**Background**

We run metal service centres that saw and sell flat copper bar. Bars now lie in floor racks and are dug out by forklift, which takes time, floor space and skin off the bars. We want an automatic long-goods store: cassettes in a tall rack and a lift that fetches any of them and presents it to the operator. We build the stores ourselves for our branches, ten a year. Our works is a general steel fabricator with machining, sheet-metal, welding and finishing departments. Foundries, plastics moulders, tool makers and the usual drive and control suppliers are within reach.

**Goals**

- Nine cassettes, each for 2,000 kg of bars 4,000 mm long, stacked up to 600 mm wide and 180 mm high, with room for a hand and a sling at both ends.
- Any cassette presented within 60 s of the call, with the lift waiting empty at working height.
- Fifteen fetch-and-return cycles an hour.
- Presented rim at any height from 800 to 1,200 mm, the cassette open from above over its whole length for a vacuum lifter.

**Constraints**

- Floor space 9.0 m wide and 4.2 m deep, guarding and operator's console included; the control cabinet stands elsewhere.
- Clear height 4.4 m. Flat concrete slab, no pit; anchors are allowed.
- Empty mass up to 7,000 kg.
- Supply 400 V three-phase; connected power up to 7 kW.
- Dry, heated hall.
- The load must stay up when power fails. Nobody rides on the lift.
- Reach distances to ISO 13857, stop and reset functions to ISO 13849-1. Operators take bars from the open front; entering there must stop every drive.

## Design

## What nine full cassettes ask for

I estimate an empty cassette at 330 kg and the lift frame at 780 kg. The lift then raises 2,000 + 330 + 780 = 3,110 kg, or 30.5 kN.

The cassette is 4,630 mm long inside, so a 4,000 mm stack can lie 315 mm off centre. With the rollers 4,720 mm apart, that moves 19.6 × 315 / 4,720 = 1.3 kN to one side. The worst side carries 12.7 kN of cassette and bars, and 16.6 kN in all.

The cassettes are 250 mm high on a 300 mm pitch, the lowest 570 mm above the floor. The top rim is at 3,220 mm, which leaves room for the hoist drives under 4.4 m.

## One stack, with the lift in front

| Choice | Taken | Alternative | Why it loses |
|---|---|---|---|
| Layout | One stack of nine, lift in front | A stack on each side of the lift | 2 × 800 + 1,030 + 2 × 850 guarding = 4,330 mm deep; 4,200 allowed |
| Lift | Two columns, an arm under each cassette end | One central mast | Stands in the face the operator works from |
| Transfer | Cassette rolls on its own wheels, drawn by chains | Telescopic forks | Only 50 mm is free between cassettes |
| Hoist | A motor on each column | One motor and a cross shaft | Can't level each side to its own rail |
| Reeving | 2:1 | 1:1 | Doubles the torque at the head shaft |

The lift's cross beams run under the arms, and the hoist motors lie to the rear. Nothing hangs over the presented cassette.

## Cassettes that park themselves

Each side beam is a 50 × 150 × 5 tube. With a centred 4 m stack it sees 11.4/2 × (2.36 − 1.0) = 7.8 kN·m, or 128 MPa, before the folded wall helps.

The rack rails fall one degree to the rear and end in a 16° ramp down to a pocket 8 mm deep. Drawing out a full cassette with its bars centred takes 11.4 × tan 16° + 22.9 × sin 1° = 3.7 kN. An empty one needs about 520 N, so it doesn't creep out.

A chain link with two stubs rises into catches on the cassette's face as it rounds the rear idler. On the way back it swings down and lets go.

## Two axes, four motors

| | Hoist, per side | Extractor, both sides |
|---|---|---|
| Needed | 16.6 kN; 8.3 kN × 69.1 mm = 574 N·m | 3.7 kN |
| Drive | 3 kW, 1,450 rpm, ratio 31.5 | 2 × 0.37 kW, 1,400 rpm, ratio 85 |
| Available | 586 N·m; rated 16.5 kN after chain losses, peak 24.75 kN | 6.5 kN |
| Speed | 10 m/min | 6 m/min |
| Chain | 16B-3: 160 / 8.3 = 19 times the load | 12B-1 |

The 7 kW limit sets the hoist speed: at 15 m/min the load alone would take 7.6 kW. Spring-applied motor brakes hold the load without power. It asks 574 / 31.5 = 18 N·m of each; they are specified for 40.

No shaft joins the two sides. Absolute encoders keep them in step, and reflective marks on the rack level each side.

## Carrying a load that hangs forward and inward

The drawn cassette's middle is 452 mm in front of the carriage sprocket. The load rollers that resist this are 660 mm apart in height: 12.7 × 452 / 660 = 8.7 kN each, plus the frame's share. Each runs on two 6208 bearings.

The cassette's wheels also run 330 mm inboard of the column's axis. Two side rollers 620 mm apart take 12.7 × 330 / 620 = 6.8 kN.

That offset twists the arm, so it is a closed tube, 260 × 140 × 8. Two cross beams tie the arms together below. The axles are eccentric by 2 mm, to set the rollers to their tracks.

A drawn cassette can pull up to 16.6 × 660 / 650 = 17 kN upward at a rear foot, less the rack's own weight. Sixteen M20 anchors tie down the four feet. Their hold isn't shown: the buyer must name the slab's thickness and strength, and the anchors be worked out for it.

## Pieces for ten machines a year

Ten a year pays for no moulds or dies. The frame is stock section and laser-cut plate, welded. Welded-shut struts and cross beams get a 6 mm vent.

| Pieces | Material | Process |
|---|---|---|
| Posts, columns, arms, lift beams, rails | S355 | Sawn; drilled where needed |
| Carriage, head and hanger plates | S355 | Laser-cut; small holes drilled or tapped |
| Feet, rack ties, fence posts | S235 | Laser-cut or sawn |
| Column tracks | S355 bright flat | Sawn; left unpainted, oiled |
| Cassette walls | S235 sheet | Laser-cut, folded |
| Load rollers, axles | 42CrMo4 | Turned |
| Head shafts | C45 | Turned, keyways milled |
| Chain guides | HDPE | Milled from bar |
| Shims | Galvanised DX51D | Laser-cut |
| Covers | DC01 | Laser-cut; chain covers folded |
| Console housing | Stainless 304 | Laser-cut, folded |

The axle holes are bored in line after the carriage is welded, so weld distortion doesn't tilt the rollers. Gearmotors, chains, sprockets, bearings, load cells, sensors, mesh and light curtain are bought.

## Cables to a moving lift

Trunk cables run from a connector box on the left rear post up that post, and through the rear floor tray to the right one. An energy chain behind each column, bending to 150 mm, carries one motor cable and one bus cable. Both have plugs at each end, so a worn length can be changed alone. The lift's own sensors end at an input module on each carriage.

## One way in

Mesh closes the sides and the rear, and a light curtain guards the front. The rear mesh is about 876 mm from the stored cassettes and the side mesh at least 870 mm from the carriages; an arm through the mesh needs 850. The panels end 60 mm above the floor, so the gap stays within 80 even where the slab dips by 20, and a leg needs 650. A gap of 180 would ask for 1,100, and a leg has at most 975 to a lowered carriage on the left, 1,055 on the right and about 1,000 to a lowered energy chain at the rear. The way behind the rack can't be seen from the console. A restart therefore takes a check button at the right rear corner, then a reset at the console within 20 s.

## Building and servicing it

1. Stand the lower side frames with their tie, then add the upper frames, braces and top beams, and anchor them.
2. Roll in eight cassettes; the ninth goes onto the lift once the hoist chains are on.
3. Run each carriage onto its column from the foot, set the rollers, and stand the column against the rack.
4. Bolt in the lift beams, shimmed to the columns' real spacing.
5. Mount the hoist drives, shim the outer bearings and thread the chains.
6. Add limit switches, marks, trays, guarding and console.

For work underneath, the lift is set on trestles. The lower front roller comes out through a hatch in the carriage's floor.

## Check against the brief

| Target | Verdict |
|---|---|
| Nine cassettes of 2,000 kg | Met in count; load to be tested, see below |
| Bars 4,000 × 600 × 180 | Met: 4,630 × 690 × 210 inside; centred bars leave 315 at each end for a hand and a sling |
| 60 s to present | To be tested; 14.5 s up, 2.3 to engage, 10.3 to draw, 14.5 down = 42 s before ramps, top level to an 800 rim |
| 15 cycles an hour | To be tested; hoists run at most 4 × 14.5 × 15 = 870 s, 24 % |
| Rim 800 to 1,200 | Met: down to about 765, where the lower overtravel switches act |
| Open from above | Met: drawn out, it stands 230 mm in front of the stored ones, with nothing over it |
| 9.0 × 4.2 m | Met: about 8.2 × 3.7 m |
| 4.4 m high | Met: 3.94 m over the lifting eyes |
| 7,000 kg empty | To be tested; estimate 5,900 kg |
| 400 V, 7 kW | Not shown: 6.74 kW of motors by rated output and at most 0.24 kW at 24 V leave 0.02 kW for losses; the control must keep hoists and extractors from running together, and the draw from the mains is to be worked out and tested |
| Load stays up without power | To be tested |
| Reach distances | Met: all that moves is at least 870 mm from the side and rear mesh; an arm needs 850 through it and 600 over its top, and a leg under the panels 650 |
| Stop on entry, reset | To be tested; the curtain is about 720 mm from the nearest moving part, 0.45 s at 1.6 m/s before its resolution allowance; the performance level is still to be worked out |
| Nobody rides | To be tested with that stop; the reset is given from outside, with the bay in view |

Weak spots, the first two still open:

- A full stack pushed to one end puts that hoist 0.1 kN over its continuous rating. Its chain then pulls 8.3 kN, and with up to 0.2 kN of its own weight brings the load cell to the 8.5 kN overload trip. Operators should centre the bars, but the cassettes also need stops that keep them centred, or the hoists a higher ratio and the trip a higher setting.
- The sides are synchronised only electronically. The skew that the lift can bear must be worked out before release, and the safety controller must stop both hoists short of it.
- There is no rear service door; the way in leads past the carriages.

One more I don't accept, and count as a need missed: only the chain's margin and the load cells guard against a broken chain, while operators taking bars stand right at the loaded lift. Before release each carriage must get a safety gear that stops its fall, and each column a rail for it to grip; the gear's weight must be checked against the hoist's rating and the overload trip. Still to be worked out are the gear's type and what trips it, the room for gear and rail beside the rollers, and what the grip does to the column. The model still lacks the safety gear and its rails.

design.py (build123d, millimetres) builds the pieces and their assembly, and ends with product, the parts list, where each made piece names the folder of its shop programs. Its other words: bodies: what moves as one, the first standing still; joins: how the copies of a body hold; joints: a tree, each at 0 in the pose drawn; stops: copies that meet at the end of a range; couples: gears, screws, belts and cables; followers: pushed along until they touch; cables: drawn only; order: each copy with the way it comes from, and how far; show: about six seconds of the product at work; stands: false if it is held, hung or bolted down; mounted: what a wall, door or bench holds; carries: the load of its use; yearly: how many are made in a year; spec: the ratings, loads, sizes and flows of such a product; drives: what moves each axis; tools: tool points with their payload. Part 1 of 5:

FILE: design.py
"""Automatic long-goods store: nine cassettes in one tower, and a chain lift that draws one out and presents it.

X runs along the cassettes, Y to the rear from the face of the stored cassettes, Z up. Sizes are those of the
right-hand side; the left-hand side is made of the same pieces, turned round.
"""
import math

from build123d import *


# ---------------------------------------------------------------- plate, holes and threads
THIN, PLATE, THICK, FOOT_T = 10, 15, 20, 25
CLEAR = {4: 4.5, 6: 6.6, 8: 9, 10: 11, 12: 13.5, 16: 18, 20: 22}  # clearance holes
PITCH = {4: 0.7, 6: 1, 8: 1.25, 10: 1.5, 12: 1.75, 16: 2, 20: 2.5, 24: 1.5, 30: 1.5}
HEXAGON = {8: (13, 5.3, 6.8), 10: (16, 6.4, 8.4), 12: (18, 7.5, 10.8), 16: (24, 10, 14.8), 20: (30, 12.5, 18), 24: (36, 15, 12)}  # flats, head, nut
WASHER, HEAVY_WASHER = {8: (16, 8.4, 1.6), 16: (30, 17, 3)}, (40, 17, 6)  # ISO 7089; DIN 7349 for M16
COUNTERSINK = 18  # ISO 10642 M8
EDGE = 0.5  # lead-in chamfers
VENT = 6  # lets the air out of a tube that is welded shut

# ---------------------------------------------------------------- rack
LEVELS, LEVEL_PITCH, LOWEST = 9, 300, 570
LEVEL_Z = [LOWEST + k * LEVEL_PITCH for k in range(LEVELS)]  # undersides of the stored cassettes
DRAWN = 2
RIDE = 20  # underside of a cassette above its rail
POST = (120, 160, 6)
POST_X, FRONT_Y, REAR_Y = 2460, 50, 750
POST_IN, POST_OUT = POST_X - POST[0] / 2, POST_X + POST[0] / 2
POST_FACE, RACK_BACK = FRONT_Y - POST[1] / 2, REAR_Y + POST[1] / 2
SPLICE_Z, POST_TOP = 1870, 3450
SPARE_HOLES_Z = (270, 310, 1620, 1660, 2130, 2170)
FLANGE, FLANGE_BOLT_AT = (120, 230), (35, 120)  # bolts the halves of a front post together, behind it
STRUT, STRUT_SPAN = (60, 60, 4), REAR_Y - FRONT_Y - POST[1]
TIE_Z, DIAGONAL_Z, DIAGONAL_ANGLE = (380, 1770, 2060, 3400), (740, 1400, 2410, 3050), 45
RAIL, RAIL_L = (60, 60, 5), 820
RAIL_X, RAIL_FRONT = POST_IN - RAIL[0] / 2, -20
RAKE = 1  # the rails fall to the rear, so that a stored cassette leans on its buffers
# The rollers run on a strip. A ramp at its end lets the rear ones down into a pocket, out of which it takes 520 N to draw an empty cassette
STRIP, STRIP_L, RAMP_L, RAMP_SLOPE, RAMP_TIP = (35, 8), 635, 80, 16, 1
RAIL_TOP = -RIDE - STRIP[1]
RAIL_GUIDE, RAIL_GUIDE_L = 20, 750
GUIDE_FACE, LEAD_IN, LEAD_DEPTH = 2378, 10, 8  # the side guides of rack and lift leave the rollers 3 a side, and lead them in at this angle
RAIL_STOP, BUFFER, RAIL_BUFFER_X, RAIL_BUFFER_Z = (40, 55), (40, 40), 2373, 40
FRONT_FOOT, FRONT_FOOT_AT = (660, 460), (2550, 30)
FRONT_ANCHORS = [(x, y) for x in (-260, 285) for y in (-150, 150)]
JACK_SCREWS = [(x, y) for x in (-300, 300) for y in (-200, 200)]
COLUMN_PILOT, PILOT_PLUG = (158, 238), 80  # stands in the column's foot, and is welded through its hole
REAR_FOOT, REAR_FOOT_AT = (380, 360), (2420, 680)
REAR_ANCHORS = [(x, y) for x in (-130, 150) for y in (-125, 140)]
FOOT_GUSSET = (140, 170)
LUG_Z, LUG_L, LUG_W, LUG_FRONT, LUG_BOLT_Y = (470, SPLICE_Z, 2960), 460, 160, -130, -85
LUG_STEP, LUG_GROUP, SHORT_LUG_L, LUG_HOLE = 65, 125, 210, 22  # wide holes, to set the column plumb
LUG_BOLTS = [s * LUG_GROUP + k * LUG_STEP for s in (-1, 1) for k in (-1, 0, 1)]
SPLICE_PLATE, SPLICE_BOLTS = (80, 280), (45, 105)
TOP_BEAM, TOP_BEAM_Y, TOP_BEAM_Z = (80, 140, 5), 80, 3315
LOW_TIE, LOW_TIE_Z = (60, 100, 4), 330
BEAM_PLATE, BEAM_BOLT = (100, 260), 100
POST_SLEEVE, SLEEVE_HOLE = (24, 18), 24.1  # keeps a bolt from crushing the post
EARTH_Z, LUG_T, LOCK_WASHER = 330, 2, (11, 6.4, 0.7)
BEAM_L = 2 * (POST_IN - PLATE)
BRACE, BRACE_X, BRACE_RISE, BRACE_END = (60, 6), 2345, 1150, 30
BRACE_Z = (1025, 2790)  # middles of the two crosses
BRACE_SPAN = math.hypot(2 * BRACE_X, BRACE_RISE)
BRACE_TAB, BRACE_TAB_HOLE = (180, 100), -45

# ---------------------------------------------------------------- cassette
CASSETTE_L, CASSETTE_D, CASSETTE_H = 4780, 800, 250
SIDE_BEAM, END_BLOCK = (50, 150, 5), (50, 100, 45)
SIDE_BEAM_L = CASSETTE_L - 2 * END_BLOCK[2]
WALL_L, WALL_T, WALL_R, LIP = 4630, 5, 6, 45
INSIDE = CASSETTE_D - 2 * SIDE_BEAM[0]
END_DROP, HAND_HOLE, HAND_HOLE_Z = 8, (90, 35), 210
RIB, RIBS, RIB_PITCH = (80, 40, 4), 7, 660
ROLLER_BAR = (70, 20)
STUD_ROLLER, STUD, STUD_THREAD = (62, 29), (24, 50), 25  # track roller KR62-X: a cylindrical ring, stud M24 x 1.5
WHEELBASE, WHEEL_Z = 610, STUD_ROLLER[0] / 2 - RIDE
CATCH_L, CATCH_SLOT, CATCH_SPREAD, CATCH_LEG, CATCH_TOP, CATCH_HORN = 125, 70, 58, 40, 35, 55
CATCH_PLAY, CATCH_ROOM = 1, 12  # beside and over the driver

# ---------------------------------------------------------------- column and head
COLUMN, COLUMN_X, COLUMN_Y, COLUMN_TOP = (180, 260, 10), 2690, 70, 3650
COLUMN_IN, COLUMN_OUT = COLUMN_X - COLUMN[0] / 2, COLUMN_X + COLUMN[0] / 2
TRACK, TRACK_FOOT, TRACK_L, OUTER_TRACK_L = (80, 10), 150, 3450, 3300
INNER_TRACK_FOOT, INNER_TRACK_L = 100, 3340
COLUMN_ANGLE = (65, 130, 10)
PAD, PAD_Y = (160, 110, 20), -135
HEAD_X, HEAD_Y, HEAD_CUT = (2585, 2880), (-280, 215), (90, 75)
HEAD_TOP = COLUMN_TOP + THICK
HEAD_GUSSET, HEAD_GUSSET_Y = (90, 110), 170
RIB_Y, RIB_NOSE, OUTER_RIB, INNER_RIB = (-250, COLUMN_Y + COLUMN[1] / 2), 30, (70, 170), (280, 195)  # the head's ribs: width at the foot, height
RIB_KNEE, RIB_BEND = 70, 40
CHAIN_SLOT, CHAIN_WELL_Y = (116, 32), (13, 152)  # the slack loop is let down into the column through the well
KEEPER_R, KEEPER_FOOT, KEEPER_TAIL = (83, 105), (88, 135), 12
BRIDGE, BRIDGE_Y, BRIDGE_BOLT = (170, 76), 83, 71  # lies across the well and carries the keeper
SHAFT_Y, SHAFT_Z, SHAFT_D, COLLAR_D, SHAFT_X = -40, 3800, 60, 70, (2340, 2875)
KEY, KEY_SEAT, KEY_X = (18, 11, 90), 7, (2430, 2705)  # DIN 6885 A
SHAFT_TAP, SHAFT_CENTRE, SHAFT_WASHER = 35, 7, 80
REDUCER_X, REDUCER_W, REDUCER_Y, REDUCER_Z, SLEEVE = 2430, 200, (-130, 170), (-195, 115), (85, 210)
REDUCER_BOLTS = [(x, y) for x in (-75, 75) for y in (-90, 110)]
MOTOR_DROP, MOTOR_FACE, MOTOR_L, MOTOR_D, MOTOR_EYE, COWL_L = 20, 200, 330, 216, 120, 300
SHELF, SHELF_AT = (260, 360), (2460, 10)
SHELF_Z = SHAFT_Z + REDUCER_Z[0] - PLATE / 2
SHELF_GUSSET, SHELF_GUSSET_Y = (190, 125), (-30, 160)
PILLOW_X, PILLOW_H, PILLOW_BASE, PILLOW_BOLT = 2835, 70, (70, 241, 25), 92  # UCP212
PILLOW_SHIM = 2  # a pack, made up to the gap under the pillow block once the shaft lies free in the bolted reducer
PILLOW_SPACER = (70, 245, SHAFT_Z - PILLOW_H - PILLOW_SHIM - HEAD_TOP)
HOIST_RATIO = 31.5

# hoist chain ISO 606 16B-3, reeved 2:1
HOIST_PITCH, HOIST_ROLLER, HOIST_PLATE, HOIST_ROW, HOIST_GAP, HOIST_W, HOIST_TOOTH, HOIST_TEETH = 25.4, 15.88, 21, 31.88, 17, 96, 15.8, 17
HOIST_PIN, LINK_PLATE, PIN_CLIP = 8.28, 3.1, (14, 7, 0.9)  # its connecting links; clip DIN 6799
HOIST_R = HOIST_PITCH / 2 / math.sin(math.pi / HOIST_TEETH)
HOIST_TURN = 360 / (HOIST_TEETH * HOIST_PITCH)  # degrees of a sprocket for a millimetre of chain
DRIVE_STRAND_Y, SHEAVE_Y, ANCHOR_Y = (SHAFT_Y - k * HOIST_R for k in (1, 2, 3))
SLACK_ANCHOR_Y, SLACK_PIN_Z, SLACK_Z = 135, 3740, 2900
ANCHOR, ANCHOR_SLOT, ANCHOR_PIN, ANCHOR_TAP = (89, 35, 80), (6.6, 26), (8.5, 68), 32  # the prongs fill a connecting link
ANCHOR_TOP, ANCHOR_STUD = COLUMN_TOP - 8, (120, 28)  # the anchor hangs clear of the head plate; length of the stud, and how much of it is in the anchor
LOAD_CELL, ANCHOR_BOLT = (120, 40, 35), 45
ANCHOR_PIN_Z = ANCHOR_TOP - ANCHOR_PIN[1]
ANCHOR_LINKS, HEAD_LINKS = 91, 2
SHEAVE_Z = ANCHOR_PIN_Z - ANCHOR_LINKS * HOIST_PITCH

# ---------------------------------------------------------------- carriage
CHEEK_IN, CHEEK_OUT, BOX_X = 2585, 2795, 2918  # the cheeks' facing sides; the box under its cover
CARRIAGE_Y, CARRIAGE_Z, STEP_Z, BOX_Z = (-265, 325), 620, 1330, (870, 1495)
STEP_X, BOX_CHAMFER, REAR_X = 2785, 40, 2534
CHEEK_BACK, REAR_CHEEK_Y, CHEEK_TAPER, REAR_FLOOR_Z = -75, 215, -30, 815
WING_Y, WING_Z = (-650, -480), (1045, 1110)
BOTTOM_Y, ROLLER_HATCH = -230, (90, 100)  # with the lift on trestles, the lower front roller is changed through the hatch
GUSSET_NOTCH = (32, 80)
LID_X, LID_BUFFER, LID_BUFFER_X, LID_BUFFER_Y = 2930, (60, 40), 2845, (-185, 110)
COVER_T, COVER_SCREWS_Z = 2, (900, 1465)
GROMMET, GROMMET_X, GROMMET_Z = (50, 22, THIN), 2865, 960  # hole, bore, length
ROLLER, ROLLER_EDGE, BEARING, BEARING_RACE, ROLLER_BORE = (100, 80), 2, (40, 80, 18), 60, 72  # bearing 6208
ROLLER_REACH = COLUMN[1] / 2 + TRACK[1] + ROLLER[0] / 2
ROLLER_PLAY, BEARING_SEAT = 0.25, BEARING[1] - 0.03  # as set at the two rollers that the load lifts off their tracks; seat N7
FRONT_ROLLERS = [(COLUMN_Y - ROLLER_REACH, 740), (COLUMN_Y - ROLLER_REACH - ROLLER_PLAY, 1135)]
REAR_ROLLERS = [(COLUMN_Y + ROLLER_REACH + ROLLER_PLAY, 925), (COLUMN_Y + ROLLER_REACH, 1400)]
AXLES = [*FRONT_ROLLERS, (SHEAVE_Y, SHEAVE_Z), *REAR_ROLLERS]
# Each axle is an eccentric: turned by its head it sets its roller to the track
ECCENTRIC, JOURNAL, AXLE_PILOT, AXLE_THREAD, AXLE_PLAY = 2, 50, 34, 30, 0.04
AXLE_HOLES = [(y, z - ECCENTRIC) for y, z in AXLES]
AXLE_HEAD, AXLE_RELIEF, AXLE_GAP, AXLE_DRAW, AXLE_NUT = (55, 14, 61), (27.6, 3), 1, 0.5, (45, 7)  # locknut KM6
AXLE_BOSS, BOSS_HOLE = (52, 71), 52.2
AXLE_X, BOSS_X = CHEEK_OUT + PLATE + AXLE_GAP, COLUMN_X - ROLLER[1] / 2 - AXLE_BOSS[1]
JOURNAL_L, AXLE_L, AXLE_STUD = AXLE_X - COLUMN_X - ROLLER[1] / 2, 240, 15
SEAT_L, SEAT_EDGE = ROLLER[1] - AXLE_DRAW, 0.8
SLEEVE_L, SLEEVE_BORE, SLEEVE_D, SLEEVE_NOSE = ROLLER[1] - 2 * BEARING[2], 40.2, 71.4, (50, 3)  # its body centres it in the wheel, its noses touch the inner rings only
SHEAVE_GUARD, GUARD_REACH, GUARD_ANGLE = 25, 96, 20  # a bar that keeps a slack chain on the carriage's sprocket
SIDE_REACH = COLUMN[0] / 2 + TRACK[1] + STUD_ROLLER[0] / 2
SIDE_BLOCK, SIDE_BLOCK_Y, SIDE_COLLAR, SIDE_ECCENTRIC = (50, 70), 85, (28, 22), 1  # track roller KRE62-X
INNER_ROLLER_Z, OUTER_ROLLER_Z = REAR_FLOOR_Z - 1.5 * SIDE_BLOCK[1], 1330  # middles of the collars
ROLLER_WINDOW, BLOCK_EARS = (170, 80), 140
BUSH, WAY_Y, SENSOR_WAY_Z, MOTOR_WAY_Z = (32, 26, PLATE), -205, 1105, 780  # cable ways
OUTER_WAYS = [(WAY_Y, SENSOR_WAY_Z), (WAY_Y, 905)]
INNER_WAYS = [(WAY_Y, SENSOR_WAY_Z), (WAY_Y, MOTOR_WAY_Z), (-305, MOTOR_WAY_Z)]
IO_MODULE, IO_AT, IO_SCREW = (200, 60, 30), (100, 1150), 90
EYE, EYE_SCREW, EYES_AT = (32, 50, 20), 19, ((-165, 1060), (-250, 1275))
REFLECTOR_T = 8
GAP_BEAM, GAP_BEAM_Z, GAP_TAB = (2320, -18), (220, 3430), (110, 60)
ROD, ROD_AT, ROD_TAPS = (16, 120), (-160, 1312), {10: 20, 6: 14}
LEVEL_SENSOR, MARK = (36, 24, 24), (40, 20, 0.5)  # the sensor finds both edges of a mark, whose middle is where the rails of lift and rack are in line
MARK_X = CHEEK_IN - PLATE - ROD[1] - LEVEL_SENSOR[2] / 2

# ---------------------------------------------------------------- energy chain behind each column
CARRIER, CARRIER_PITCH, CARRIER_BAND, CARRIER_BAR = (64, 34), 50, 7, (10, 3)
CARRIER_END, CARRIER_EAR, CARRIER_SCREW, CARRIER_OFF = (104, 60, 4), (32.5, 3), 44, 22  # the chain's middle stands so far off its mounting face
LOOP_X, LOOP_Z, LOOP_R, LOOP_ENDS_Z = 2645, 520, 150, (1640, 1080)  # middle of the bight; fixed and moving end
LOOP_Y = CARRIAGE_Y[1] + PLATE + CARRIER_OFF + LOOP_R
LOOP_BRACKET, LOOP_BRACKET_Z = (190, 230), 1705
COUPLINGS, COUPLING_PITCH, PLUG_L = {20: (24, 26, 12), 16: (19, 18, 8)}, 1.5, 65  # by their threads: flats, plug, cable
FIXED_PLUGS, MOVING_PLUGS = {20: (LOOP_X + 15, 1760), 16: (LOOP_X - 15, 1790)}, {20: (GROMMET_X, 1200), 16: (2890, 1245)}

# ---------------------------------------------------------------- arms and lift beams
PRESENTED_Z, STROKE = 1000, 1030  # the drawn cassette's underside, and how far it is out
ARM, ARM_Y = (260, 140, 8), (-1070, -140)
ARM_RAIL, ARM_RAIL_X, ARM_RAIL_END = (40, 20), 2355, -30
ARM_OUT = CHEEK_IN - PLATE
ARM_IN, ARM_X, ARM_MID = ARM_OUT - ARM[0], ARM_OUT - ARM[0] / 2, sum(ARM_Y) / 2
ARM_TOP = PRESENTED_Z - RIDE - ARM_RAIL[1]
ARM_Z, ARM_UNDER = ARM_TOP - ARM[1] / 2, ARM_TOP - ARM[1]
ARM_PLATE, ARM_TAB, ARM_BUFFER_X, ARM_BUFFER_Z = (270, 150), (60, 105), 2340, 1050
ARM_HATCH, ARM_COVER_SCREWS = (170, 90), [(-110, 48), (110, -48)]
BULKHEAD, RAIL_GUSSET = (243, 123), (ARM_RAIL_END - ARM_Y[1], 120)  # carry the rail where it reaches for the rack
BULKHEAD_HATCH, BULKHEAD_HATCH_X = (110, 70), 35  # for the park switch's plug and lead
GUIDE, GUIDE_Y, GUIDE_FLARE = (10, 75), (-1020, -210), (60, 16)
GUIDE_X = GUIDE_FACE + GUIDE[0] / 2
GUIDE_BRACKET, GUIDE_BRACKET_Y, GUIDE_SCREW, GUIDE_SET = (60, 60, 6, 50), (-860, -590, -320), 36, 11  # wide holes, to set the guide
SWITCH, SWITCH_PITCH, PARK_Y = (12, 50), 1, -200  # inductive, M12 x 1
OUT_SWITCH_X = GUIDE_FACE + 0.5  # its face lies just behind the side guide's
LIMIT_TAB, LIMIT_Y, LIMIT_Z = 50, -105, (130, 3380)
LIMIT_GAP = (2, 3)  # set with the lift empty: a load moves the cheek away from the lower switch and toward the upper one
LIFT_BEAM, LIFT_BEAM_L, LIFT_BEAM_Y, LIFT_BEAM_Z = (60, 100, 4), 4656, (-1000, -260), 762
LIFT_SHIM = 2  # chosen on site to suit the columns' spacing
LIFT_PLATE, HANGER, HANGER_GUSSET = (130, 110), (130, 120), (90, 100)
REAR_HANGER_GUSSET = (200, 100)  # takes the rear beam's pull to the arm's outer wall
LIFT_BOLTS = [(y, z) for y in (-48, 48) for z in (-28, 28)]

# ---------------------------------------------------------------- extractor: chain ISO 606 12B-1
PULL_PITCH, PULL_ROLLER, PULL_PLATE, PULL_GAP, PULL_W, PULL_TOOTH = 19.05, 12.07, 16, 11.7, 20, 11
IDLER_TEETH, PULL_TEETH, PULL_RATIO = 15, 19, 85
IDLER_R, PULL_R = (PULL_PITCH / 2 / math.sin(math.pi / n) for n in (IDLER_TEETH, PULL_TEETH))
PULL_X, IDLER_Y, IDLER_Z, PULL_Y, PULL_Z = 2235, (-STROKE - CATCH_SLOT, -115), 939, -640, 738
SNUB, SNUB_Z = IDLER_R + PULL_R, IDLER_Z - 2 * IDLER_R
IDLERS = [*((y, IDLER_Z) for y in IDLER_Y), (PULL_Y - SNUB, SNUB_Z), (PULL_Y + SNUB, SNUB_Z)]
# The driver takes the place of an outer link. Its two stubs lie on the axis of one pin, so that the pull doesn't tip it
DRIVER, DRIVER_Z, DRIVER_PLATE, DRIVER_BRIDGE = (20, 130), IDLER_Z + IDLER_R, 8, (8.05, 17)
PARK_AT = (PARK_Y, IDLER_Z - IDLER_R)
TAKE_UP, IDLER_HOLE, IDLER_COLLAR = (22, 3), 16.5, 32  # two screws push the front idler out along its slots: 1.7 % of wear, or two links
TAKE_UP_BLOCK, TAKE_UP_LUG, TAKE_UP_GAP, TAKE_UP_L = (36, 32), (20, 30), 15, 60
CHEEK_H, CHEEK_DROP, CHEEK_ARCH, ARCH_Z = 44, (290, 805), 70, 800
CORE, CORE_Y, CORE_BOLTS_Y, CORE_BOLT_Z = (30, 55), (-1030, -190), (-960, PULL_Y, -260), 924
CORE_TOP, CORE_MID, CORE_L = IDLER_Z + CHEEK_H / 2, sum(CORE_Y) / 2, CORE_Y[1] - CORE_Y[0]
CHAIN_GUIDE, RIDGE, GUIDE_SCREWS, GUIDE_SINK, RIDGE_GAP, CORE_TAP = (50, 11), (10, 6.7), (-390, 0, 390), (12, 7), 14, 12
GUIDE_SLEEVE, GUIDE_FLANGE, GUIDE_HOLE = (8, 6.2), (11.5, 1), 8.2
BOSS, BOSS_TAP = (36, ARM_IN - PULL_X - CORE[0] / 2 - THIN), 30
COVER_X, COVER_L, COVER_Z, COVER_FLANGE, COVER_ARCH, COVER_SPACER = 2188, 690, (815, 955), 20, 85, (18, 8, 20)
COVER_BOLTS = [(PULL_Y + s * 125, 826) for s in (-1, 1)]
MOTOR_PLATE, MOTOR_PLATE_TOP, PILOT_D, FLANGE_BOLT = 150, 885, 80, 46
PULL_SHAFT, PULL_KEY, PULL_HUB, PULL_WASHER = 30, (8, 7, 28), (60, 30), (40, 6)

# ---------------------------------------------------------------- fence, console, trays
FENCE_MID, FENCE_X, FENCE_H, FENCE_POST, FENCE_FOOT, FENCE_ANCHOR = 40, 3820, 2050, (40, 60, 2), (150, 110, THIN), 55
FENCE_FRONT, PANEL_SPAN, LONG_PANEL_SPAN = -1900, 950, 1400
FENCE_Y = {1: [FENCE_FRONT + k * PANEL_SPAN for k in range(4)], -1: [FENCE_FRONT, FENCE_FRONT + PANEL_SPAN, FENCE_FRONT + PANEL_SPAN + LONG_PANEL_SPAN]}
# Both side runs go on to a corner post, and a rear run joins these, so that the light curtain is the only way in.
# Its mesh stands 850 or more from all that moves (ISO 13857), and its posts are grey like the rack
CORNER_Y, REAR_PANELS = 1650, 5
END_SPAN, REAR_SPAN = {s: CORNER_Y - posts[-1] for s, posts in FENCE_Y.items()}, 2 * FENCE_X / REAR_PANELS
CHECK_BOX, CHECK_Z, CHECK_SCREW, CHECK_PILOT, CHECK_BUTTON = (40, 110, 30), 1200, 40, 3.3, (22, 6)  # on the right corner post
CHECK_SPIGOT, CHECK_HOLE = (10, 3), 10.4  # locates the box on the post
PANEL_Z, PANEL_GAP, WIRE, MESH, MESH_ROWS = (60, 2040), 8, 3, 30, 9  # the gap below stays within 80, even where the slab dips
CLAMP, CLAMP_Z, CLAMP_PILOT, CLAMP_PEG = (50, 50, 8), (91, 810, 1410, 2009), 5, (10, 6)
CURTAIN, CURTAIN_Z, CURTAIN_SCREWS_Z, CURTAIN_ACCESS, CURTAIN_PLUG = 35, (140, 2045), (500, 1700), 12, (15, 35)
CONSOLE, CONSOLE_AT, CONSOLE_TILT, CONSOLE_T, CONSOLE_LIP = (300, 300, 100), (-4050, -1700, 1045), 32, 1.5, 25
CONSOLE_SCREW, CONSOLE_SCREW_Z, CONSOLE_PILOT, CONSOLE_GLANDS = 110, 15, 3.3, ((-105, -25), (-105, 25))
STAND, STAND_FOOT, STAND_ANCHOR, STAND_HEAD, STAND_BOLT, STAND_WAYS_Z = (50, 50, 3), (200, 150), (75, 50), (120, 6), 45, (40, 850)
STAND_GROMMET = (25, 20, STAND[2])
STAND_L = CONSOLE_AT[2] - STAND_HEAD[1] / math.cos(math.radians(CONSOLE_TILT)) - THIN
SCREEN_CORNER, GLAND, GLAND_HOLE, STOP_DEPTH, STOP_HOLE, STOP_COLLAR = 3, (16, 19, 8), 16.5, 40, 22.5, (60, 1)  # gland EN 62444; button IEC 60947-5-1
SCREEN, SCREEN_AT, SCREEN_CUT, SCREEN_SCREW, STOP_AT = (200, 270, 10), (-35, 0), (170, 240), (93, 128), (105, -95)
TRAY, TRAY_SLOTS, REAR_TRAY_Y, SIDE_TRAY_X, SIDE_TRAY_Y = (100, 60, 1.5), 150, 930, 3690, -1850
TRAY_L, LONG_TRAY_L, REAR_TRAY_L = 2460, 2720, 2080
RISER_Z, TRAY_END = 1950, 130
RISER_SCREW = TRAY_L / 2 - TRAY_END
PLUG_BOX, PLUG_BOX_Z, PLUG_BOX_SCREW = (120, 240, 80), 580, 100


# ================================================================ sections and outlines
ON_END = (Align.CENTER, Align.CENTER, Align.MIN)
HANGING = (Align.CENTER, Align.CENTER, Align.MAX)


def hollow(w, h, wall):
    """A cold-formed hollow section, EN 10219."""
    with BuildSketch() as section:
        RectangleRounded(w, h, 2 * wall)
        RectangleRounded(w - 2 * wall, h - 2 * wall, wall, mode=Mode.SUBTRACT)
    return section.sketch


def angle(w, h, wall):
    with BuildSketch() as section:
        Polygon((0, 0), (w, 0), (w, wall), (wall, wall), (wall, h), (0, h), align=None)
    return section.sketch


def folded(points, t, r):
    """The section of a folded sheet: points follow its outer face, turning left; r is the inside radius."""
    ways = [(Vector(b) - Vector(a)).normalized() for a, b in zip(points, points[1:])]
    left = [Vector(-w.Y, w.X) * t for w in ways]
    inner = [Vector(p) + shift for p, shift in zip(points, [left[0], *(a + b for a, b in zip(left, left[1:])), left[-1]])]
    with BuildSketch() as section:
        with BuildLine():
            FilletPolyline(*points, radius=r + t)
            FilletPolyline(*inner, radius=r)
            Line(points[0], inner[0])
            Line(points[-1], inner[-1])
        make_face()
    return section.sketch


def toothed(teeth, pitch, roller):
    """A sprocket's outline, with a gap on +X."""
    r, seat = pitch / 2 / math.sin(math.pi / teeth), roller / 2 + 0.15
    with BuildSketch() as outline:
        Circle(r + roller / 2)
        with PolarLocations(r, teeth):
            Circle(seat, mode=Mode.SUBTRACT)
            Polygon((0, -seat), (roller, -seat - 0.55 * roller), (roller, seat + 0.55 * roller), (0, seat), align=None, mode=Mode.SUBTRACT)
    return outline.sketch


def keyed(d, w, depth):
    """A bore with its keyway on +X."""
    with BuildSketch() as bore:
        Circle(d / 2)
        Rectangle(d / 2 + depth, w, align=(Align.MIN, Align.CENTER))
    return bore.sketch


def tapped(d, depth):
    """Sizes of a blind tapped hole, for CounterBoreHole: drilled three pitches past its thread."""
    return dict(radius=(d - PITCH[d]) / 2, counter_bore_radius=d / 2, counter_bore_depth=depth, depth=depth + 3 * PITCH[d])


def toward(point, way):
    """A place whose Z points that way."""
    return Plane(origin=point, z_dir=way).location


def chain_pins(start, heading, stretches, pitch):
    """The pins of a roller chain, on a whole number of links. A stretch is a length, or (radius, degrees to the left)."""
    links = [abs(math.radians(s[1])) / (2 * math.asin(pitch / 2 / s[0])) if isinstance(s, tuple) else s / pitch for s in stretches]
    count = round(sum(links))
    pins = []
    for k in range(count + 1):
        at, way, left = Vector(start), Vector(1, 0).rotate(Axis.Z, heading), k * sum(links) / count
        for stretch, n in zip(stretches, links):
            share, left = min(max(left / n, 0), 1), left - n
            if isinstance(stretch, tuple):
                spoke = way.rotate(Axis.Z, -math.copysign(90, stretch[1])) * stretch[0]
                at, way = at - spoke + spoke.rotate(Axis.Z, stretch[1] * share), way.rotate(Axis.Z, stretch[1] * share)
            else:
                at += way * stretch * share
        pins.append(at)
    return pins


def link_plates(pins, height):
    """One row of a chain's waisted plates."""
    with BuildSketch() as row:
        with Locations(*[Location((a + b) / 2, math.degrees(math.atan2((b - a).Y, (b - a).X))) for a, b in zip(pins, pins[1:])]):
            Rectangle((pins[1] - pins[0]).length, 0.6 * height)
        with Locations(*pins):
            Circle(height / 2)
    return row.sketch


PULL_PINS = chain_pins((IDLER_Y[0] - PULL_Y, IDLER_Z + IDLER_R - PULL_Z), 0, [
    IDLER_Y[1] - IDLER_Y[0], (IDLER_R, -180), IDLER_Y[1] - PULL_Y - SNUB, (IDLER_R, 90), SNUB_Z - PULL_Z, (PULL_R, -180),
    SNUB_Z - PULL_Z, (IDLER_R, 90), PULL_Y - SNUB - IDLER_Y[0], (IDLER_R, -180)], PULL_PITCH)


# ================================================================ rack
def make_tube(section, length):
    with BuildPart() as tube:
        extrude(hollow(*section), length / 2, both=True)
    return tube.part


def make_vented_tube(section, length):
    with BuildPart() as tube:
        extrude(hollow(*section), length / 2, both=True)
        with Locations(toward((0, -section[1] / 2, 0), (0, -1, 0))):
            Hole(VENT / 2, section[2] + 1)
    return tube.part


def make_bar(w, h, length):
    with BuildPart() as bar:
        with BuildSketch():
            Rectangle(w, h)
        extrude(amount=length / 2, both=True)
    return bar.part


def make_plate(size, t, corner, holes=()):
    """A plate about its middle; holes are (diameter, places)."""
    with BuildPart() as plate:
        with BuildSketch():
            RectangleRounded(*size, corner)
            for d, places in holes:
                with Locations(*places):
                    Circle(d / 2, mode=Mode.SUBTRACT)
        extrude(amount=t / 2, both=True)
    return plate.part


def make_gusset(size, t):
    """A gusset in the corner at its origin, with blunt tips."""
    with BuildPart() as gusset:
        with BuildSketch():
            Polygon((0, 0), (size[0], 0), (size[0], t), (t, size[1]), (0, size[1]), align=None)
        extrude(amount=t / 2, both=True)
    return gusset.part


def make_lower_front_post():
    with BuildPart() as post:
        extrude(hollow(*POST), SPLICE_Z - THIN - FOOT_T)
        with Locations(*[toward((0, -POST[1] / 2, z - FOOT_T), (0, -1, 0)) for z in SPARE_HOLES_Z if z < SPLICE_Z]):
            Hole(CLEAR[10] / 2, POST[2] + 1)
    return post.part


def make_upper_front_post():
    foot = SPLICE_Z + THIN
    with BuildPart() as post:
        extrude(hollow(*POST), POST_TOP - foot)
        with Locations(*[toward((0, -POST[1] / 2, z - foot), (0, -1, 0)) for z in SPARE_HOLES_Z if z > SPLICE_Z]):
            Hole(CLEAR[10] / 2, POST[2] + 1)
        with Locations(*[toward((0, TOP_BEAM_Y - FRONT_Y, TOP_BEAM_Z + s * BEAM_BOLT - foot), (1, 0, 0)) for s in (-1, 1)]):
            Hole(SLEEVE_HOLE / 2)
    return post.part


FLANGE_Y = POST_FACE + FLANGE[1] / 2
FLANGE_HOLES = [(s * FLANGE_BOLT_AT[0], FRONT_Y + FLANGE_BOLT_AT[1] - FLANGE_Y) for s in (-1, 1)]


def make_post_flange():
    return make_plate(FLANGE, THIN, 2 * POST[2], [(CLEAR[16], FLANGE_HOLES)])


def make_lower_rear_post():
    with BuildPart() as post:
        extrude(hollow(*POST), SPLICE_Z - FOOT_T)
        with Locations(*[toward((0, 0, LOW_TIE_Z + s * BEAM_BOLT - FOOT_T), (1, 0, 0)) for s in (-1, 1)]):
            Hole(SLEEVE_HOLE / 2)
        heights = (EARTH_Z, PLUG_BOX_Z - PLUG_BOX_SCREW, PLUG_BOX_Z + PLUG_BOX_SCREW, RISER_Z - RISER_SCREW)
        with Locations(*[toward((POST[0] / 2, 0, z - FOOT_T), (1, 0, 0)) for z in heights]):
            Hole(6 / 2, POST[2] + 1)
    return post.part


def make_upper_rear_post():
    with BuildPart() as post:
        extrude(hollow(*POST), POST_TOP - SPLICE_Z)
        with Locations(*[toward((0, 0, TOP_BEAM_Z + s * BEAM_BOLT - SPLICE_Z), (1, 0, 0)) for s in (-1, 1)]):
            Hole(SLEEVE_HOLE / 2)
        with Locations(*[toward((0, 0, z), (0, 1, 0)) for z in SPLICE_BOLTS]):
            Hole(SLEEVE_HOLE / 2)
        with Locations(toward((POST[0] / 2, 0, RISER_Z + RISER_SCREW - SPLICE_Z), (1, 0, 0))):
            Hole(6 / 2, POST[2] + 1)
    return post.part


def make_beam_sleeve():
    return make_ring(*POST_SLEEVE, POST[0])


def make_splice_sleeve():
    return make_ring(*POST_SLEEVE, POST[1])


def make_side_tie():
    return make_vented_tube(STRUT, STRUT_SPAN)


def make_side_diagonal():
    length = STRUT_SPAN / math.cos(math.radians(DIAGONAL_ANGLE))
    with BuildPart() as diagonal:
        add(make_vented_tube(STRUT, length + 2 * STRUT[0]))
        split(bisect_by=Plane(Pos(0, 0, length / 2) * Rot(0, -DIAGONAL_ANGLE, 0)), keep=Keep.BOTTOM)
        split(bisect_by=Plane(Pos(0, 0, -length / 2) * Rot(0, -DIAGONAL_ANGLE, 0)), keep=Keep.TOP)
    return diagonal.part


def make_rail():
    return make_tube(RAIL, RAIL_L)


def make_rail_strip():
    return make_bar(*STRIP, STRIP_L)


def make_rail_ramp():
    """Along X from its tip."""
    width, t = STRIP
    with BuildPart() as ramp:
        with BuildSketch(Plane.XZ):
            Polygon((0, 0), (RAMP_L, 0), (RAMP_L, t), ((t - RAMP_TIP) / math.tan(math.radians(RAMP_SLOPE)), t), (0, RAMP_TIP), align=None)
        extrude(amount=width / 2, both=True)
    return ramp.part


def make_rail_guide():
    """Along Y from its lead-in; the rollers pass its face at X = 0."""
    with BuildPart() as guide:
        with BuildSketch():
            Polygon((LEAD_DEPTH, 0), (RAIL_GUIDE, 0), (RAIL_GUIDE, RAIL_GUIDE_L), (0, RAIL_GUIDE_L), (0, LEAD_DEPTH / math.tan(math.radians(LEAD_IN))), align=None)
        extrude(amount=RAIL_GUIDE / 2, both=True)
    return guide.part


def make_rail_stop():
    return make_plate(RAIL_STOP, PLATE, 2, [(10, [(0, RAIL_BUFFER_Z - RAIL_STOP[1] / 2)])])


LOOP_BRACKET_X = POST_OUT + LOOP_BRACKET[0] / 2


def make_loop_bracket():
    """Carries the energy chain's fixed end and the sockets of its two cables."""
    holes = [*FIXED_PLUGS.items(), *((6, (LOOP_X + s * CARRIER_SCREW, LOOP_ENDS_Z[0])) for s in (-1, 1))]
    return make_plate(LOOP_BRACKET, THIN, 3, [(d, [(x - LOOP_BRACKET_X, z - LOOP_BRACKET_Z)]) for d, (x, z) in holes])


GAP_TAB_X = POST_IN - GAP_TAB[0] / 2


def make_barrier_tab():
    return make_plate(GAP_TAB, THIN, 3, [(4, [(GAP_BEAM[0] + s * EYE_SCREW - GAP_TAB_X, 0) for s in (-1, 1)])])


def make_column_pilot():
    return make_plate(COLUMN_PILOT, PLATE, 15, [(PILOT_PLUG, [(0, 0)])])


def make_front_foot():
    return make_plate(FRONT_FOOT, FOOT_T, 40, [(CLEAR[20], FRONT_ANCHORS), (16, JACK_SCREWS)])


def make_rear_foot():
    return make_plate(REAR_FOOT, FOOT_T, 40, [(CLEAR[20], REAR_ANCHORS)])


def make_foot_gusset():
    return make_gusset(FOOT_GUSSET, PLATE)


def make_long_lug():
    return make_plate((LUG_W, LUG_L), PLATE, 10, [(LUG_HOLE, [(LUG_BOLT_Y - LUG_FRONT - LUG_W / 2, z) for z in LUG_BOLTS])])


def make_short_lug():
    return make_plate((LUG_W, SHORT_LUG_L), PLATE, 10, [(LUG_HOLE, [(LUG_BOLT_Y - LUG_FRONT - LUG_W / 2, k * LUG_STEP) for k in (-1, 0, 1)])])


def make_limit_tab():
    return make_plate((LUG_W, LIMIT_TAB), PLATE, 10, [(SWITCH[0], [(LIMIT_Y - LUG_FRONT - LUG_W / 2, 0)])])


def make_splice_plate():
    return make_plate(SPLICE_PLATE, THIN, 10, [(CLEAR[16], [(0, z) for z in SPLICE_BOLTS])])


def make_top_beam():
    return make_vented_tube(TOP_BEAM, BEAM_L)


def make_low_tie():
    return make_vented_tube(LOW_TIE, BEAM_L)


def make_beam_plate():
    return make_plate(BEAM_PLATE, PLATE, 8, [(CLEAR[16], [(0, -BEAM_BOLT), (0, BEAM_BOLT)])])


def make_brace_tab():
    return make_plate(BRACE_TAB, THIN, 10, [(CLEAR[16], [(BRACE_TAB_HOLE, 0)])])


def make_brace():
    with BuildPart() as brace:
        with BuildSketch():
            Rectangle(BRACE_SPAN + 2 * BRACE_END, BRACE[0])
        extrude(amount=BRACE[1] / 2, both=True)
        with GridLocations(BRACE_SPAN, 0, 2, 1):
            Hole(CLEAR[16] / 2)
    return brace.part


# ================================================================ cassette
def make_cassette_beam():
    return make_tube(SIDE_BEAM, SIDE_BEAM_L)


def make_end_block():
    """Shuts the top of a beam's end, reaches over the roller and meets the arm's buffer."""
    return make_bar(*END_BLOCK)


def make_cassette_wall():
    """The wall stands on X = 0 and its lip points to -X, over the beam."""
    with BuildPart() as wall:
        extrude(folded([(WALL_T, 0), (WALL_T, CASSETTE_H), (WALL_T - LIP, CASSETTE_H)], WALL_T, WALL_R), WALL_L / 2, both=True)
    return wall.part


def make_cassette_end():
    wide, low = INSIDE / 2 + LIP - WALL_T, INSIDE / 2
    with BuildPart() as end:
        with BuildSketch():
            Polygon((-low, -END_DROP), (low, -END_DROP), (low, SIDE_BEAM[1]), (wide, SIDE_BEAM[1]), (wide, CASSETTE_H),
                    (-wide, CASSETTE_H), (-wide, SIDE_BEAM[1]), (-low, SIDE_BEAM[1]), align=None)
            with Locations((0, HAND_HOLE_Z)):
                SlotOverall(*HAND_HOLE, mode=Mode.SUBTRACT)
            with Locations((-WHEELBASE / 2, WHEEL_Z), (WHEELBASE / 2, WHEEL_Z)):
                Circle(STUD[0] / 2 + 0.5, mode=Mode.SUBTRACT)
        extrude(amount=THIN / 2, both=True)
    return end.part


def make_roller_bar():
    with BuildPart() as bar:
        with BuildSketch():
            Rectangle(INSIDE, ROLLER_BAR[0])
        extrude(amount=ROLLER_BAR[1] / 2, both=True)
        with Locations(*[(s * WHEELBASE / 2, WHEEL_Z + END_DROP - ROLLER_BAR[0] / 2) for s in (-1, 1)]):
            Hole(STUD[0] / 2)
    return bar.part


def make_rib():
    return make_vented_tube(RIB, INSIDE - 2 * WALL_T)


def make_catch():
    """The driver rises into its slot from below. The origin is on the cassette's face, at its underside."""
    slot, top = DRIVER[0] + CATCH_PLAY, DRIVER_Z - PRESENTED_Z + CATCH_ROOM
    with BuildPart() as catch:
        with BuildSketch() as outline:
            Polygon((0, THIN), (0, CATCH_HORN), (-20, CATCH_HORN), (-40, CATCH_TOP), (-CATCH_L, CATCH_TOP),
                    (-CATCH_L, 0), (-CATCH_SLOT - 28, -CATCH_LEG), (-CATCH_SLOT + 28, -CATCH_LEG), (-CATCH_SLOT + 45, THIN), align=None)
            with Locations((-CATCH_SLOT, top - CATCH_LEG / 2)):
                SlotCenterToCenter(CATCH_LEG, slot, rotation=90, mode=Mode.SUBTRACT)
            fillet([v for v in outline.vertices() if abs(abs(v.X + CATCH_SLOT) - slot / 2) < 0.01 and v.Y < -CATCH_LEG + 0.01], 3)
        extrude(amount=PLATE / 2, both=True)
    return catch.part


# ================================================================ column and head
def make_column():
    with BuildPart() as column:
        extrude(hollow(*COLUMN), COLUMN_TOP - FOOT_T)
    return column.part


def make_track():
    return make_bar(*TRACK, TRACK_L)


def make_inner_track():
    return make_bar(*TRACK, INNER_TRACK_L)


def make_outer_track():
    return make_bar(*TRACK, OUTER_TRACK_L)


def make_column_angle():
    with BuildPart() as bracket:
        extrude(angle(*COLUMN_ANGLE), LUG_L / 2, both=True)
        with Locations(*[toward((0, LUG_FRONT + COLUMN_ANGLE[1] - LUG_BOLT_Y, z), (-1, 0, 0)) for z in LUG_BOLTS]):
            Hole(CLEAR[16] / 2, COLUMN_ANGLE[2] + 1)
    return bracket.part


def make_floor_pad():
    return make_plate(PAD[:2], PAD[2], 5)


def make_head_plate():
    """About the column's axis."""
    (inner, outer), (front, back) = HEAD_X, HEAD_Y
    with BuildPart() as plate:
        with BuildSketch() as outline:
            with Locations((-COLUMN_X, -COLUMN_Y)):
                Polygon((inner, front), (outer - HEAD_CUT[0], front), (outer, front + HEAD_CUT[1]), (outer, back), (inner, back), align=None)
            fillet(outline.vertices(), 20)
            with Locations((-COLUMN_X, -COLUMN_Y)):
                with Locations((COLUMN_X, DRIVE_STRAND_Y)):
                    RectangleRounded(*CHAIN_SLOT, 10, mode=Mode.SUBTRACT)
                with Locations((COLUMN_X, sum(CHAIN_WELL_Y) / 2)):
                    RectangleRounded(CHAIN_SLOT[0], CHAIN_WELL_Y[1] - CHAIN_WELL_Y[0], 10, mode=Mode.SUBTRACT)
                with Locations((COLUMN_X, ANCHOR_Y)):
                    Circle(CLEAR[20] / 2, mode=Mode.SUBTRACT)
                    with GridLocations(2 * ANCHOR_BOLT, 0, 2, 1):
                        Circle(12 / 2, mode=Mode.SUBTRACT)
                with Locations((COLUMN_X - BRIDGE_BOLT, BRIDGE_Y), (COLUMN_X + BRIDGE_BOLT, BRIDGE_Y)):
                    Circle(10 / 2, mode=Mode.SUBTRACT)
                with Locations((PILLOW_X, SHAFT_Y - PILLOW_BOLT), (PILLOW_X, SHAFT_Y + PILLOW_BOLT)):
                    Circle(CLEAR[16] / 2, mode=Mode.SUBTRACT)
        extrude(amount=THICK / 2, both=True)
    return plate.part


def make_outer_head_rib():
    """The ribs lie on the column's sides and carry the head plate out to the anchor. They hang under Y = 0."""
    (nose, back), (foot, height) = RIB_Y, OUTER_RIB
    with BuildPart() as rib:
        with BuildSketch():
            Polygon((nose, 0), (nose, -RIB_NOSE), (back - foot, -height), (back, -height), (back, 0), align=None)
        extrude(amount=THIN / 2, both=True)
    return rib.part


def make_inner_head_rib():
    """It carries the reducer's shelf too."""
    (nose, back), (foot, height) = RIB_Y, INNER_RIB
    with BuildPart() as rib:
        with BuildSketch() as outline:
            Polygon((nose, 0), (nose, -RIB_NOSE), (back - foot, -RIB_KNEE), (back - foot, -height), (back, -height), (back, 0), align=None)
            fillet([v for v in outline.vertices() if v.X == back - foot], RIB_BEND)
        extrude(amount=THIN / 2, both=True)
    return rib.part


def make_head_gusset():
    return make_gusset(HEAD_GUSSET, THIN)


def make_chain_keeper():
    """Keeps the slack side of the chain on its teeth. Its tail fills the middle row of the slack end's connecting link. About the shaft's axis."""
    (inner, outer), foot = KEEPER_R, HEAD_TOP + THIN - SHAFT_Z
    pin = Vector(SLACK_ANCHOR_Y - SHAFT_Y, SLACK_PIN_Z - SHAFT_Z)
    tip, low, high = pin.X + KEEPER_TAIL, pin.Y - KEEPER_TAIL, pin.Y + KEEPER_TAIL
    with BuildPart() as keeper:
        with BuildSketch():
            with BuildLine():
                CenterArc((0, 0), inner, 0, 90)
                Line((0, inner), (0, outer))
                CenterArc((0, 0), outer, 0, 90)
                Polyline((inner, 0), (KEEPER_FOOT[0], foot), (KEEPER_FOOT[1], foot), (KEEPER_FOOT[1], low), (tip, low), (tip, high), (outer, 0))
            make_face()
            with Locations(pin):
                Circle(ANCHOR_PIN[0] / 2, mode=Mode.SUBTRACT)
        extrude(amount=FOOT_T / 2, both=True)
    return keeper.part


def make_keeper_bridge():
    return make_plate(BRIDGE, THIN, 5, [(CLEAR[10], [(-BRIDGE_BOLT, 0), (BRIDGE_BOLT, 0)])])


def make_shelf():
    return make_plate(SHELF, PLATE, 10, [(CLEAR[16], [(REDUCER_X + x - SHELF_AT[0], SHAFT_Y + y - SHELF_AT[1]) for x, y in REDUCER_BOLTS])])


def make_shelf_gusset():
    return make_gusset(SHELF_GUSSET, PLATE)


def make_pillow_spacer():
    with BuildPart() as spacer:
        with BuildSketch():
            Rectangle(*PILLOW_SPACER[:2])
        extrude(amount=PILLOW_SPACER[2])
        with GridLocations(0, 2 * PILLOW_BOLT, 1, 2):
            Hole(CLEAR[16] / 2)
    return spacer.part


def make_pillow_shim():
    return make_plate(PILLOW_SPACER[:2], PILLOW_SHIM, 3, [(CLEAR[16], [(0, -PILLOW_BOLT), (0, PILLOW_BOLT)])])


SHAFT_L = SHAFT_X[1] - SHAFT_X[0]
COLLAR = (REDUCER_X + SLEEVE[1] / 2 - SHAFT_X[0], COLUMN_X - ROLLER[1] / 2 - SHAFT_X[0])

SHAFT_FIT = SHAFT_D - 0.03  # slides into the H7 bores of reducer, sprocket and pillow block


def make_head_shaft():
    r = SHAFT_FIT / 2
    with BuildPart() as shaft:
        with BuildSketch(Plane.XZ):
            Polygon((0, 0), (r - 1, 0), (r, 1), (r, COLLAR[0]), (COLLAR_D / 2, COLLAR[0]), (COLLAR_D / 2, COLLAR[1]), (r, COLLAR[1]),
                    (r, SHAFT_L - 1), (r - 1, SHAFT_L), (SHAFT_CENTRE * math.tan(math.radians(30)), SHAFT_L), (0, SHAFT_L - SHAFT_CENTRE), align=None)
        revolve(axis=Axis.Z)
        with BuildSketch(Plane.YZ.offset(SHAFT_D / 2 - KEY_SEAT)):
            with Locations(*[(0, x - SHAFT_X[0]) for x in KEY_X]):
                SlotOverall(KEY[2], KEY[0], rotation=90)
        extrude(amount=KEY_SEAT, mode=Mode.SUBTRACT)
        with Locations(toward((0, 0, 0), (0, 0, -1))):
            CounterBoreHole(**tapped(20, SHAFT_TAP))
    return shaft.part


def make_ring(d, bore, length):
    with BuildPart() as ring:
        with BuildSketch():
            Circle(d / 2)
            Circle(bore / 2, mode=Mode.SUBTRACT)
        extrude(amount=length / 2, both=True)
    return ring.part


def make_shaft_washer():
    return make_ring(SHAFT_WASHER, CLEAR[20], THIN)


def make_chain_anchor():
    """A comb whose three prongs take the pin of a 16B-3 connecting link. It hangs under Z = 0."""
    with BuildPart() as anchor:
        Box(*ANCHOR, align=HANGING)
        with Locations(*[(s * HOIST_ROW / 2, 0, -ANCHOR[2]) for s in (-1, 1)]):
            Box(ANCHOR_SLOT[0], ANCHOR[1], ANCHOR_SLOT[1], align=ON_END, mode=Mode.SUBTRACT)
        with Locations(toward((0, 0, -ANCHOR_PIN[1]), (1, 0, 0))):
            Hole(ANCHOR_PIN[0] / 2)
        CounterBoreHole(**tapped(20, ANCHOR_TAP))
    return anchor.part


# ================================================================ carriage
# The plates are drawn about the column's axis and the carriage's underside.
ACROSS, ALONG, LEVEL = (-COLUMN_X, -CARRIAGE_Z), (-COLUMN_Y, -CARRIAGE_Z), (-COLUMN_X, -COLUMN_Y)
SKIRT_X = CHEEK_OUT + PLATE
COVER_TAP = 14


def make_front_plate():
    with BuildPart() as plate:
        with BuildSketch():
            with Locations(ACROSS):
                Polygon((CHEEK_IN, CARRIAGE_Z), (SKIRT_X, CARRIAGE_Z), (SKIRT_X, BOX_Z[0] - BOX_CHAMFER), (SKIRT_X + BOX_CHAMFER, BOX_Z[0]),
                        (BOX_X, BOX_Z[0]), (BOX_X, BOX_Z[1]), (STEP_X, BOX_Z[1]), (STEP_X, STEP_Z), (CHEEK_IN, STEP_Z), align=None)
                with Locations((GROMMET_X, GROMMET_Z)):
                    Circle(GROMMET[0] / 2, mode=Mode.SUBTRACT)
        extrude(amount=PLATE / 2, both=True)
        with Locations(*[toward((BOX_X - COLUMN_X, z - CARRIAGE_Z, 0), (1, 0, 0)) for z in COVER_SCREWS_Z]):
            CounterBoreHole(**tapped(6, COVER_TAP))
    return plate.part


def make_rear_plate():
    under = REAR_FLOOR_Z - SIDE_BLOCK[1]
    with BuildPart() as plate:
        with BuildSketch():
            with Locations(ACROSS):
                Polygon((REAR_X, under), (CHEEK_IN, under), (CHEEK_IN + SIDE_BLOCK[1], REAR_FLOOR_Z), (SKIRT_X, REAR_FLOOR_Z), (SKIRT_X, BOX_Z[0] - BOX_CHAMFER),
                        (SKIRT_X + BOX_CHAMFER, BOX_Z[0]), (BOX_X, BOX_Z[0]), (BOX_X, BOX_Z[1]), (REAR_X, BOX_Z[1]), align=None)
                for d, at in MOVING_PLUGS.items():
                    with Locations(at):
                        Circle(d / 2, mode=Mode.SUBTRACT)
                with Locations(*[(LOOP_X + s * CARRIER_SCREW, LOOP_ENDS_Z[1]) for s in (-1, 1)]):
                    Circle(6 / 2, mode=Mode.SUBTRACT)
        extrude(amount=PLATE / 2, both=True)
        with Locations(*[toward((BOX_X - COLUMN_X, z - CARRIAGE_Z, 0), (1, 0, 0)) for z in COVER_SCREWS_Z]):
            CounterBoreHole(**tapped(6, COVER_TAP))
    return plate.part


def make_outer_cheek():
    front, back = CARRIAGE_Y
    with BuildPart() as cheek:
        with BuildSketch():
            with Locations(ALONG):
                Polygon((front, CARRIAGE_Z), (CHEEK_TAPER, CARRIAGE_Z), (REAR_CHEEK_Y, REAR_FLOOR_Z), (back, REAR_FLOOR_Z),
                        (back, BOX_Z[1]), (front, BOX_Z[1]), align=None)
                with Locations((HEAD_GUSSET_Y, BOX_Z[1])):
                    RectangleRounded(GUSSET_NOTCH[0], 2 * GUSSET_NOTCH[1], 8, mode=Mode.SUBTRACT)
                with Locations((SIDE_BLOCK_Y, OUTER_ROLLER_Z)):
                    RectangleRounded(*ROLLER_WINDOW, 8, mode=Mode.SUBTRACT)
                with Locations(*AXLE_HOLES):
                    Circle(JOURNAL / 2, mode=Mode.SUBTRACT)
                with Locations(*OUTER_WAYS):
                    Circle(BUSH[0] / 2, mode=Mode.SUBTRACT)
                with Locations(*[(IO_AT[0] + s * IO_SCREW, IO_AT[1]) for s in (-1, 1)]):
                    Circle(6 / 2, mode=Mode.SUBTRACT)
        extrude(amount=PLATE / 2, both=True)
    return cheek.part


def make_inner_cheek():
    """Its wing carries the arm."""
    face = CARRIAGE_Y[0] - PLATE
    with BuildPart() as cheek:
        with BuildSketch() as outline:
            with Locations(ALONG):
                Polygon((face, CARRIAGE_Z), (CHEEK_BACK, CARRIAGE_Z), (CHEEK_BACK, STEP_Z), (face, STEP_Z), (face, WING_Z[1]), (WING_Y[1], WING_Z[1]),
                        (WING_Y[1], WING_Z[0]), (WING_Y[0], ARM_TOP), (WING_Y[0], ARM_UNDER), align=None)
            fillet([v for v in outline.vertices() if (v.X, v.Y) == (WING_Y[1] - COLUMN_Y, WING_Z[1] - CARRIAGE_Z)], 25)
            with Locations(ALONG):
                with Locations(*AXLE_HOLES[:3]):
                    Circle(BOSS_HOLE / 2, mode=Mode.SUBTRACT)
                with Locations(*INNER_WAYS):
                    Circle(BUSH[0] / 2, mode=Mode.SUBTRACT)
                with Locations(ROD_AT):
                    Circle(CLEAR[10] / 2, mode=Mode.SUBTRACT)
                with Locations(*[(y, z + s * EYE_SCREW) for y, z in EYES_AT for s in (-1, 1)]):
                    Circle(4 / 2, mode=Mode.SUBTRACT)
        extrude(amount=PLATE / 2, both=True)
    return cheek.part


def make_rear_cheek():
    low = REAR_FLOOR_Z + PLATE
    with BuildPart() as cheek:
        with BuildSketch():
            with Locations(ALONG):
                Polygon((REAR_CHEEK_Y, low), (CARRIAGE_Y[1], low), (CARRIAGE_Y[1], BOX_Z[1]), (REAR_CHEEK_Y, BOX_Z[1]), align=None)
                with Locations(*AXLE_HOLES[3:]):
                    Circle(BOSS_HOLE / 2, mode=Mode.SUBTRACT)
        extrude(amount=PLATE / 2, both=True)
    return cheek.part


def make_axle_boss():
    return make_ring(AXLE_BOSS[0], AXLE_PILOT, AXLE_BOSS[1])


def make_sprocket_guard():
    with BuildPart() as guard:
        Cylinder(SHEAVE_GUARD / 2, CHEEK_OUT - CHEEK_IN)
    return guard.part


REAR_FLOOR_AT = ((REAR_X + CHEEK_OUT) / 2, (REAR_CHEEK_Y + CARRIAGE_Y[1]) / 2)


def make_rear_floor():
    return make_plate((CHEEK_OUT - REAR_X, CARRIAGE_Y[1] - REAR_CHEEK_Y), PLATE, 3)


def make_bottom_plate():
    """Lands on the floor pad."""
    depth = CHEEK_BACK - BOTTOM_Y
    with BuildPart() as plate:
        with BuildSketch():
            RectangleRounded(CHEEK_OUT - CHEEK_IN, depth, 3)
            with Locations((0, depth / 2)):
                RectangleRounded(ROLLER_HATCH[0], 2 * ROLLER_HATCH[1], 8, mode=Mode.SUBTRACT)
        extrude(amount=PLATE / 2, both=True)
    return plate.part


def make_box_floor():
    return make_plate((BOX_X - SKIRT_X, CARRIAGE_Y[1] - CARRIAGE_Y[0]), THIN, 3)


def make_box_lid():
    with BuildPart() as lid:
        with BuildSketch():
            with Locations(LEVEL):
                with Locations((CHEEK_OUT, sum(CARRIAGE_Y) / 2)):
                    RectangleRounded(LID_X - CHEEK_OUT, CARRIAGE_Y[1] - CARRIAGE_Y[0] + 2 * PLATE, 5, align=(Align.MIN, Align.CENTER))
                with Locations((CHEEK_OUT, HEAD_GUSSET_Y)):
                    RectangleRounded(2 * GUSSET_NOTCH[1], GUSSET_NOTCH[0], 8, mode=Mode.SUBTRACT)
                with Locations(*[(LID_BUFFER_X, y) for y in LID_BUFFER_Y]):
                    Circle(10 / 2, mode=Mode.SUBTRACT)
        extrude(amount=THIN / 2, both=True)
    return lid.part


COVER_SCREWS = [(s * (CARRIAGE_Y[1] - CARRIAGE_Y[0] + PLATE) / 2, z - sum(BOX_Z) / 2) for s in (-1, 1) for z in COVER_SCREWS_Z]


def make_box_cover():
    return make_plate((CARRIAGE_Y[1] - CARRIAGE_Y[0] + 2 * PLATE, BOX_Z[1] - BOX_Z[0]), COVER_T, 3, [(CLEAR[6], COVER_SCREWS)])


def make_inner_roller_bar():
    """Reaches forward from the rear floor, between column and post."""
    return make_bar(*SIDE_BLOCK, CARRIAGE_Y[1] - SIDE_BLOCK_Y)


def make_inner_roller_block():
    with BuildPart() as block:
        Box(*SIDE_BLOCK, FOOT_T)
        Hole(SIDE_COLLAR[0] / 2)
    return block.part


def make_outer_roller_block():
    """Its tongue stands in the outer cheek's window, and its ears lie on the cheek."""
    ears = SKIRT_X - COLUMN_X - SIDE_REACH
    with BuildPart() as block:
        with BuildSketch():
            Rectangle(SIDE_BLOCK[0], ROLLER_WINDOW[1] - 0.4)
            with Locations((ears, 0)):
                Rectangle(SIDE_BLOCK[0] / 2 - ears, BLOCK_EARS, align=(Align.MIN, Align.CENTER))
            Circle(SIDE_COLLAR[0] / 2, mode=Mode.SUBTRACT)
        extrude(amount=FOOT_T / 2, both=True)
    return block.part


def make_load_roller():
    r, half, seat, bore = ROLLER[0] / 2, ROLLER[1] / 2, BEARING_SEAT / 2, ROLLER_BORE / 2
    with BuildPart() as roller:
        with BuildSketch(Plane.XZ):
            Polygon((bore, 0), (r, 0), (r, half - ROLLER_EDGE), (r - ROLLER_EDGE, half), (seat + EDGE, half), (seat, half - EDGE),
                    (seat, half - BEARING[2]), (bore, half - BEARING[2]), align=None)
            mirror(about=Plane.XZ)
        revolve(axis=Axis.Z)
    return roller.part
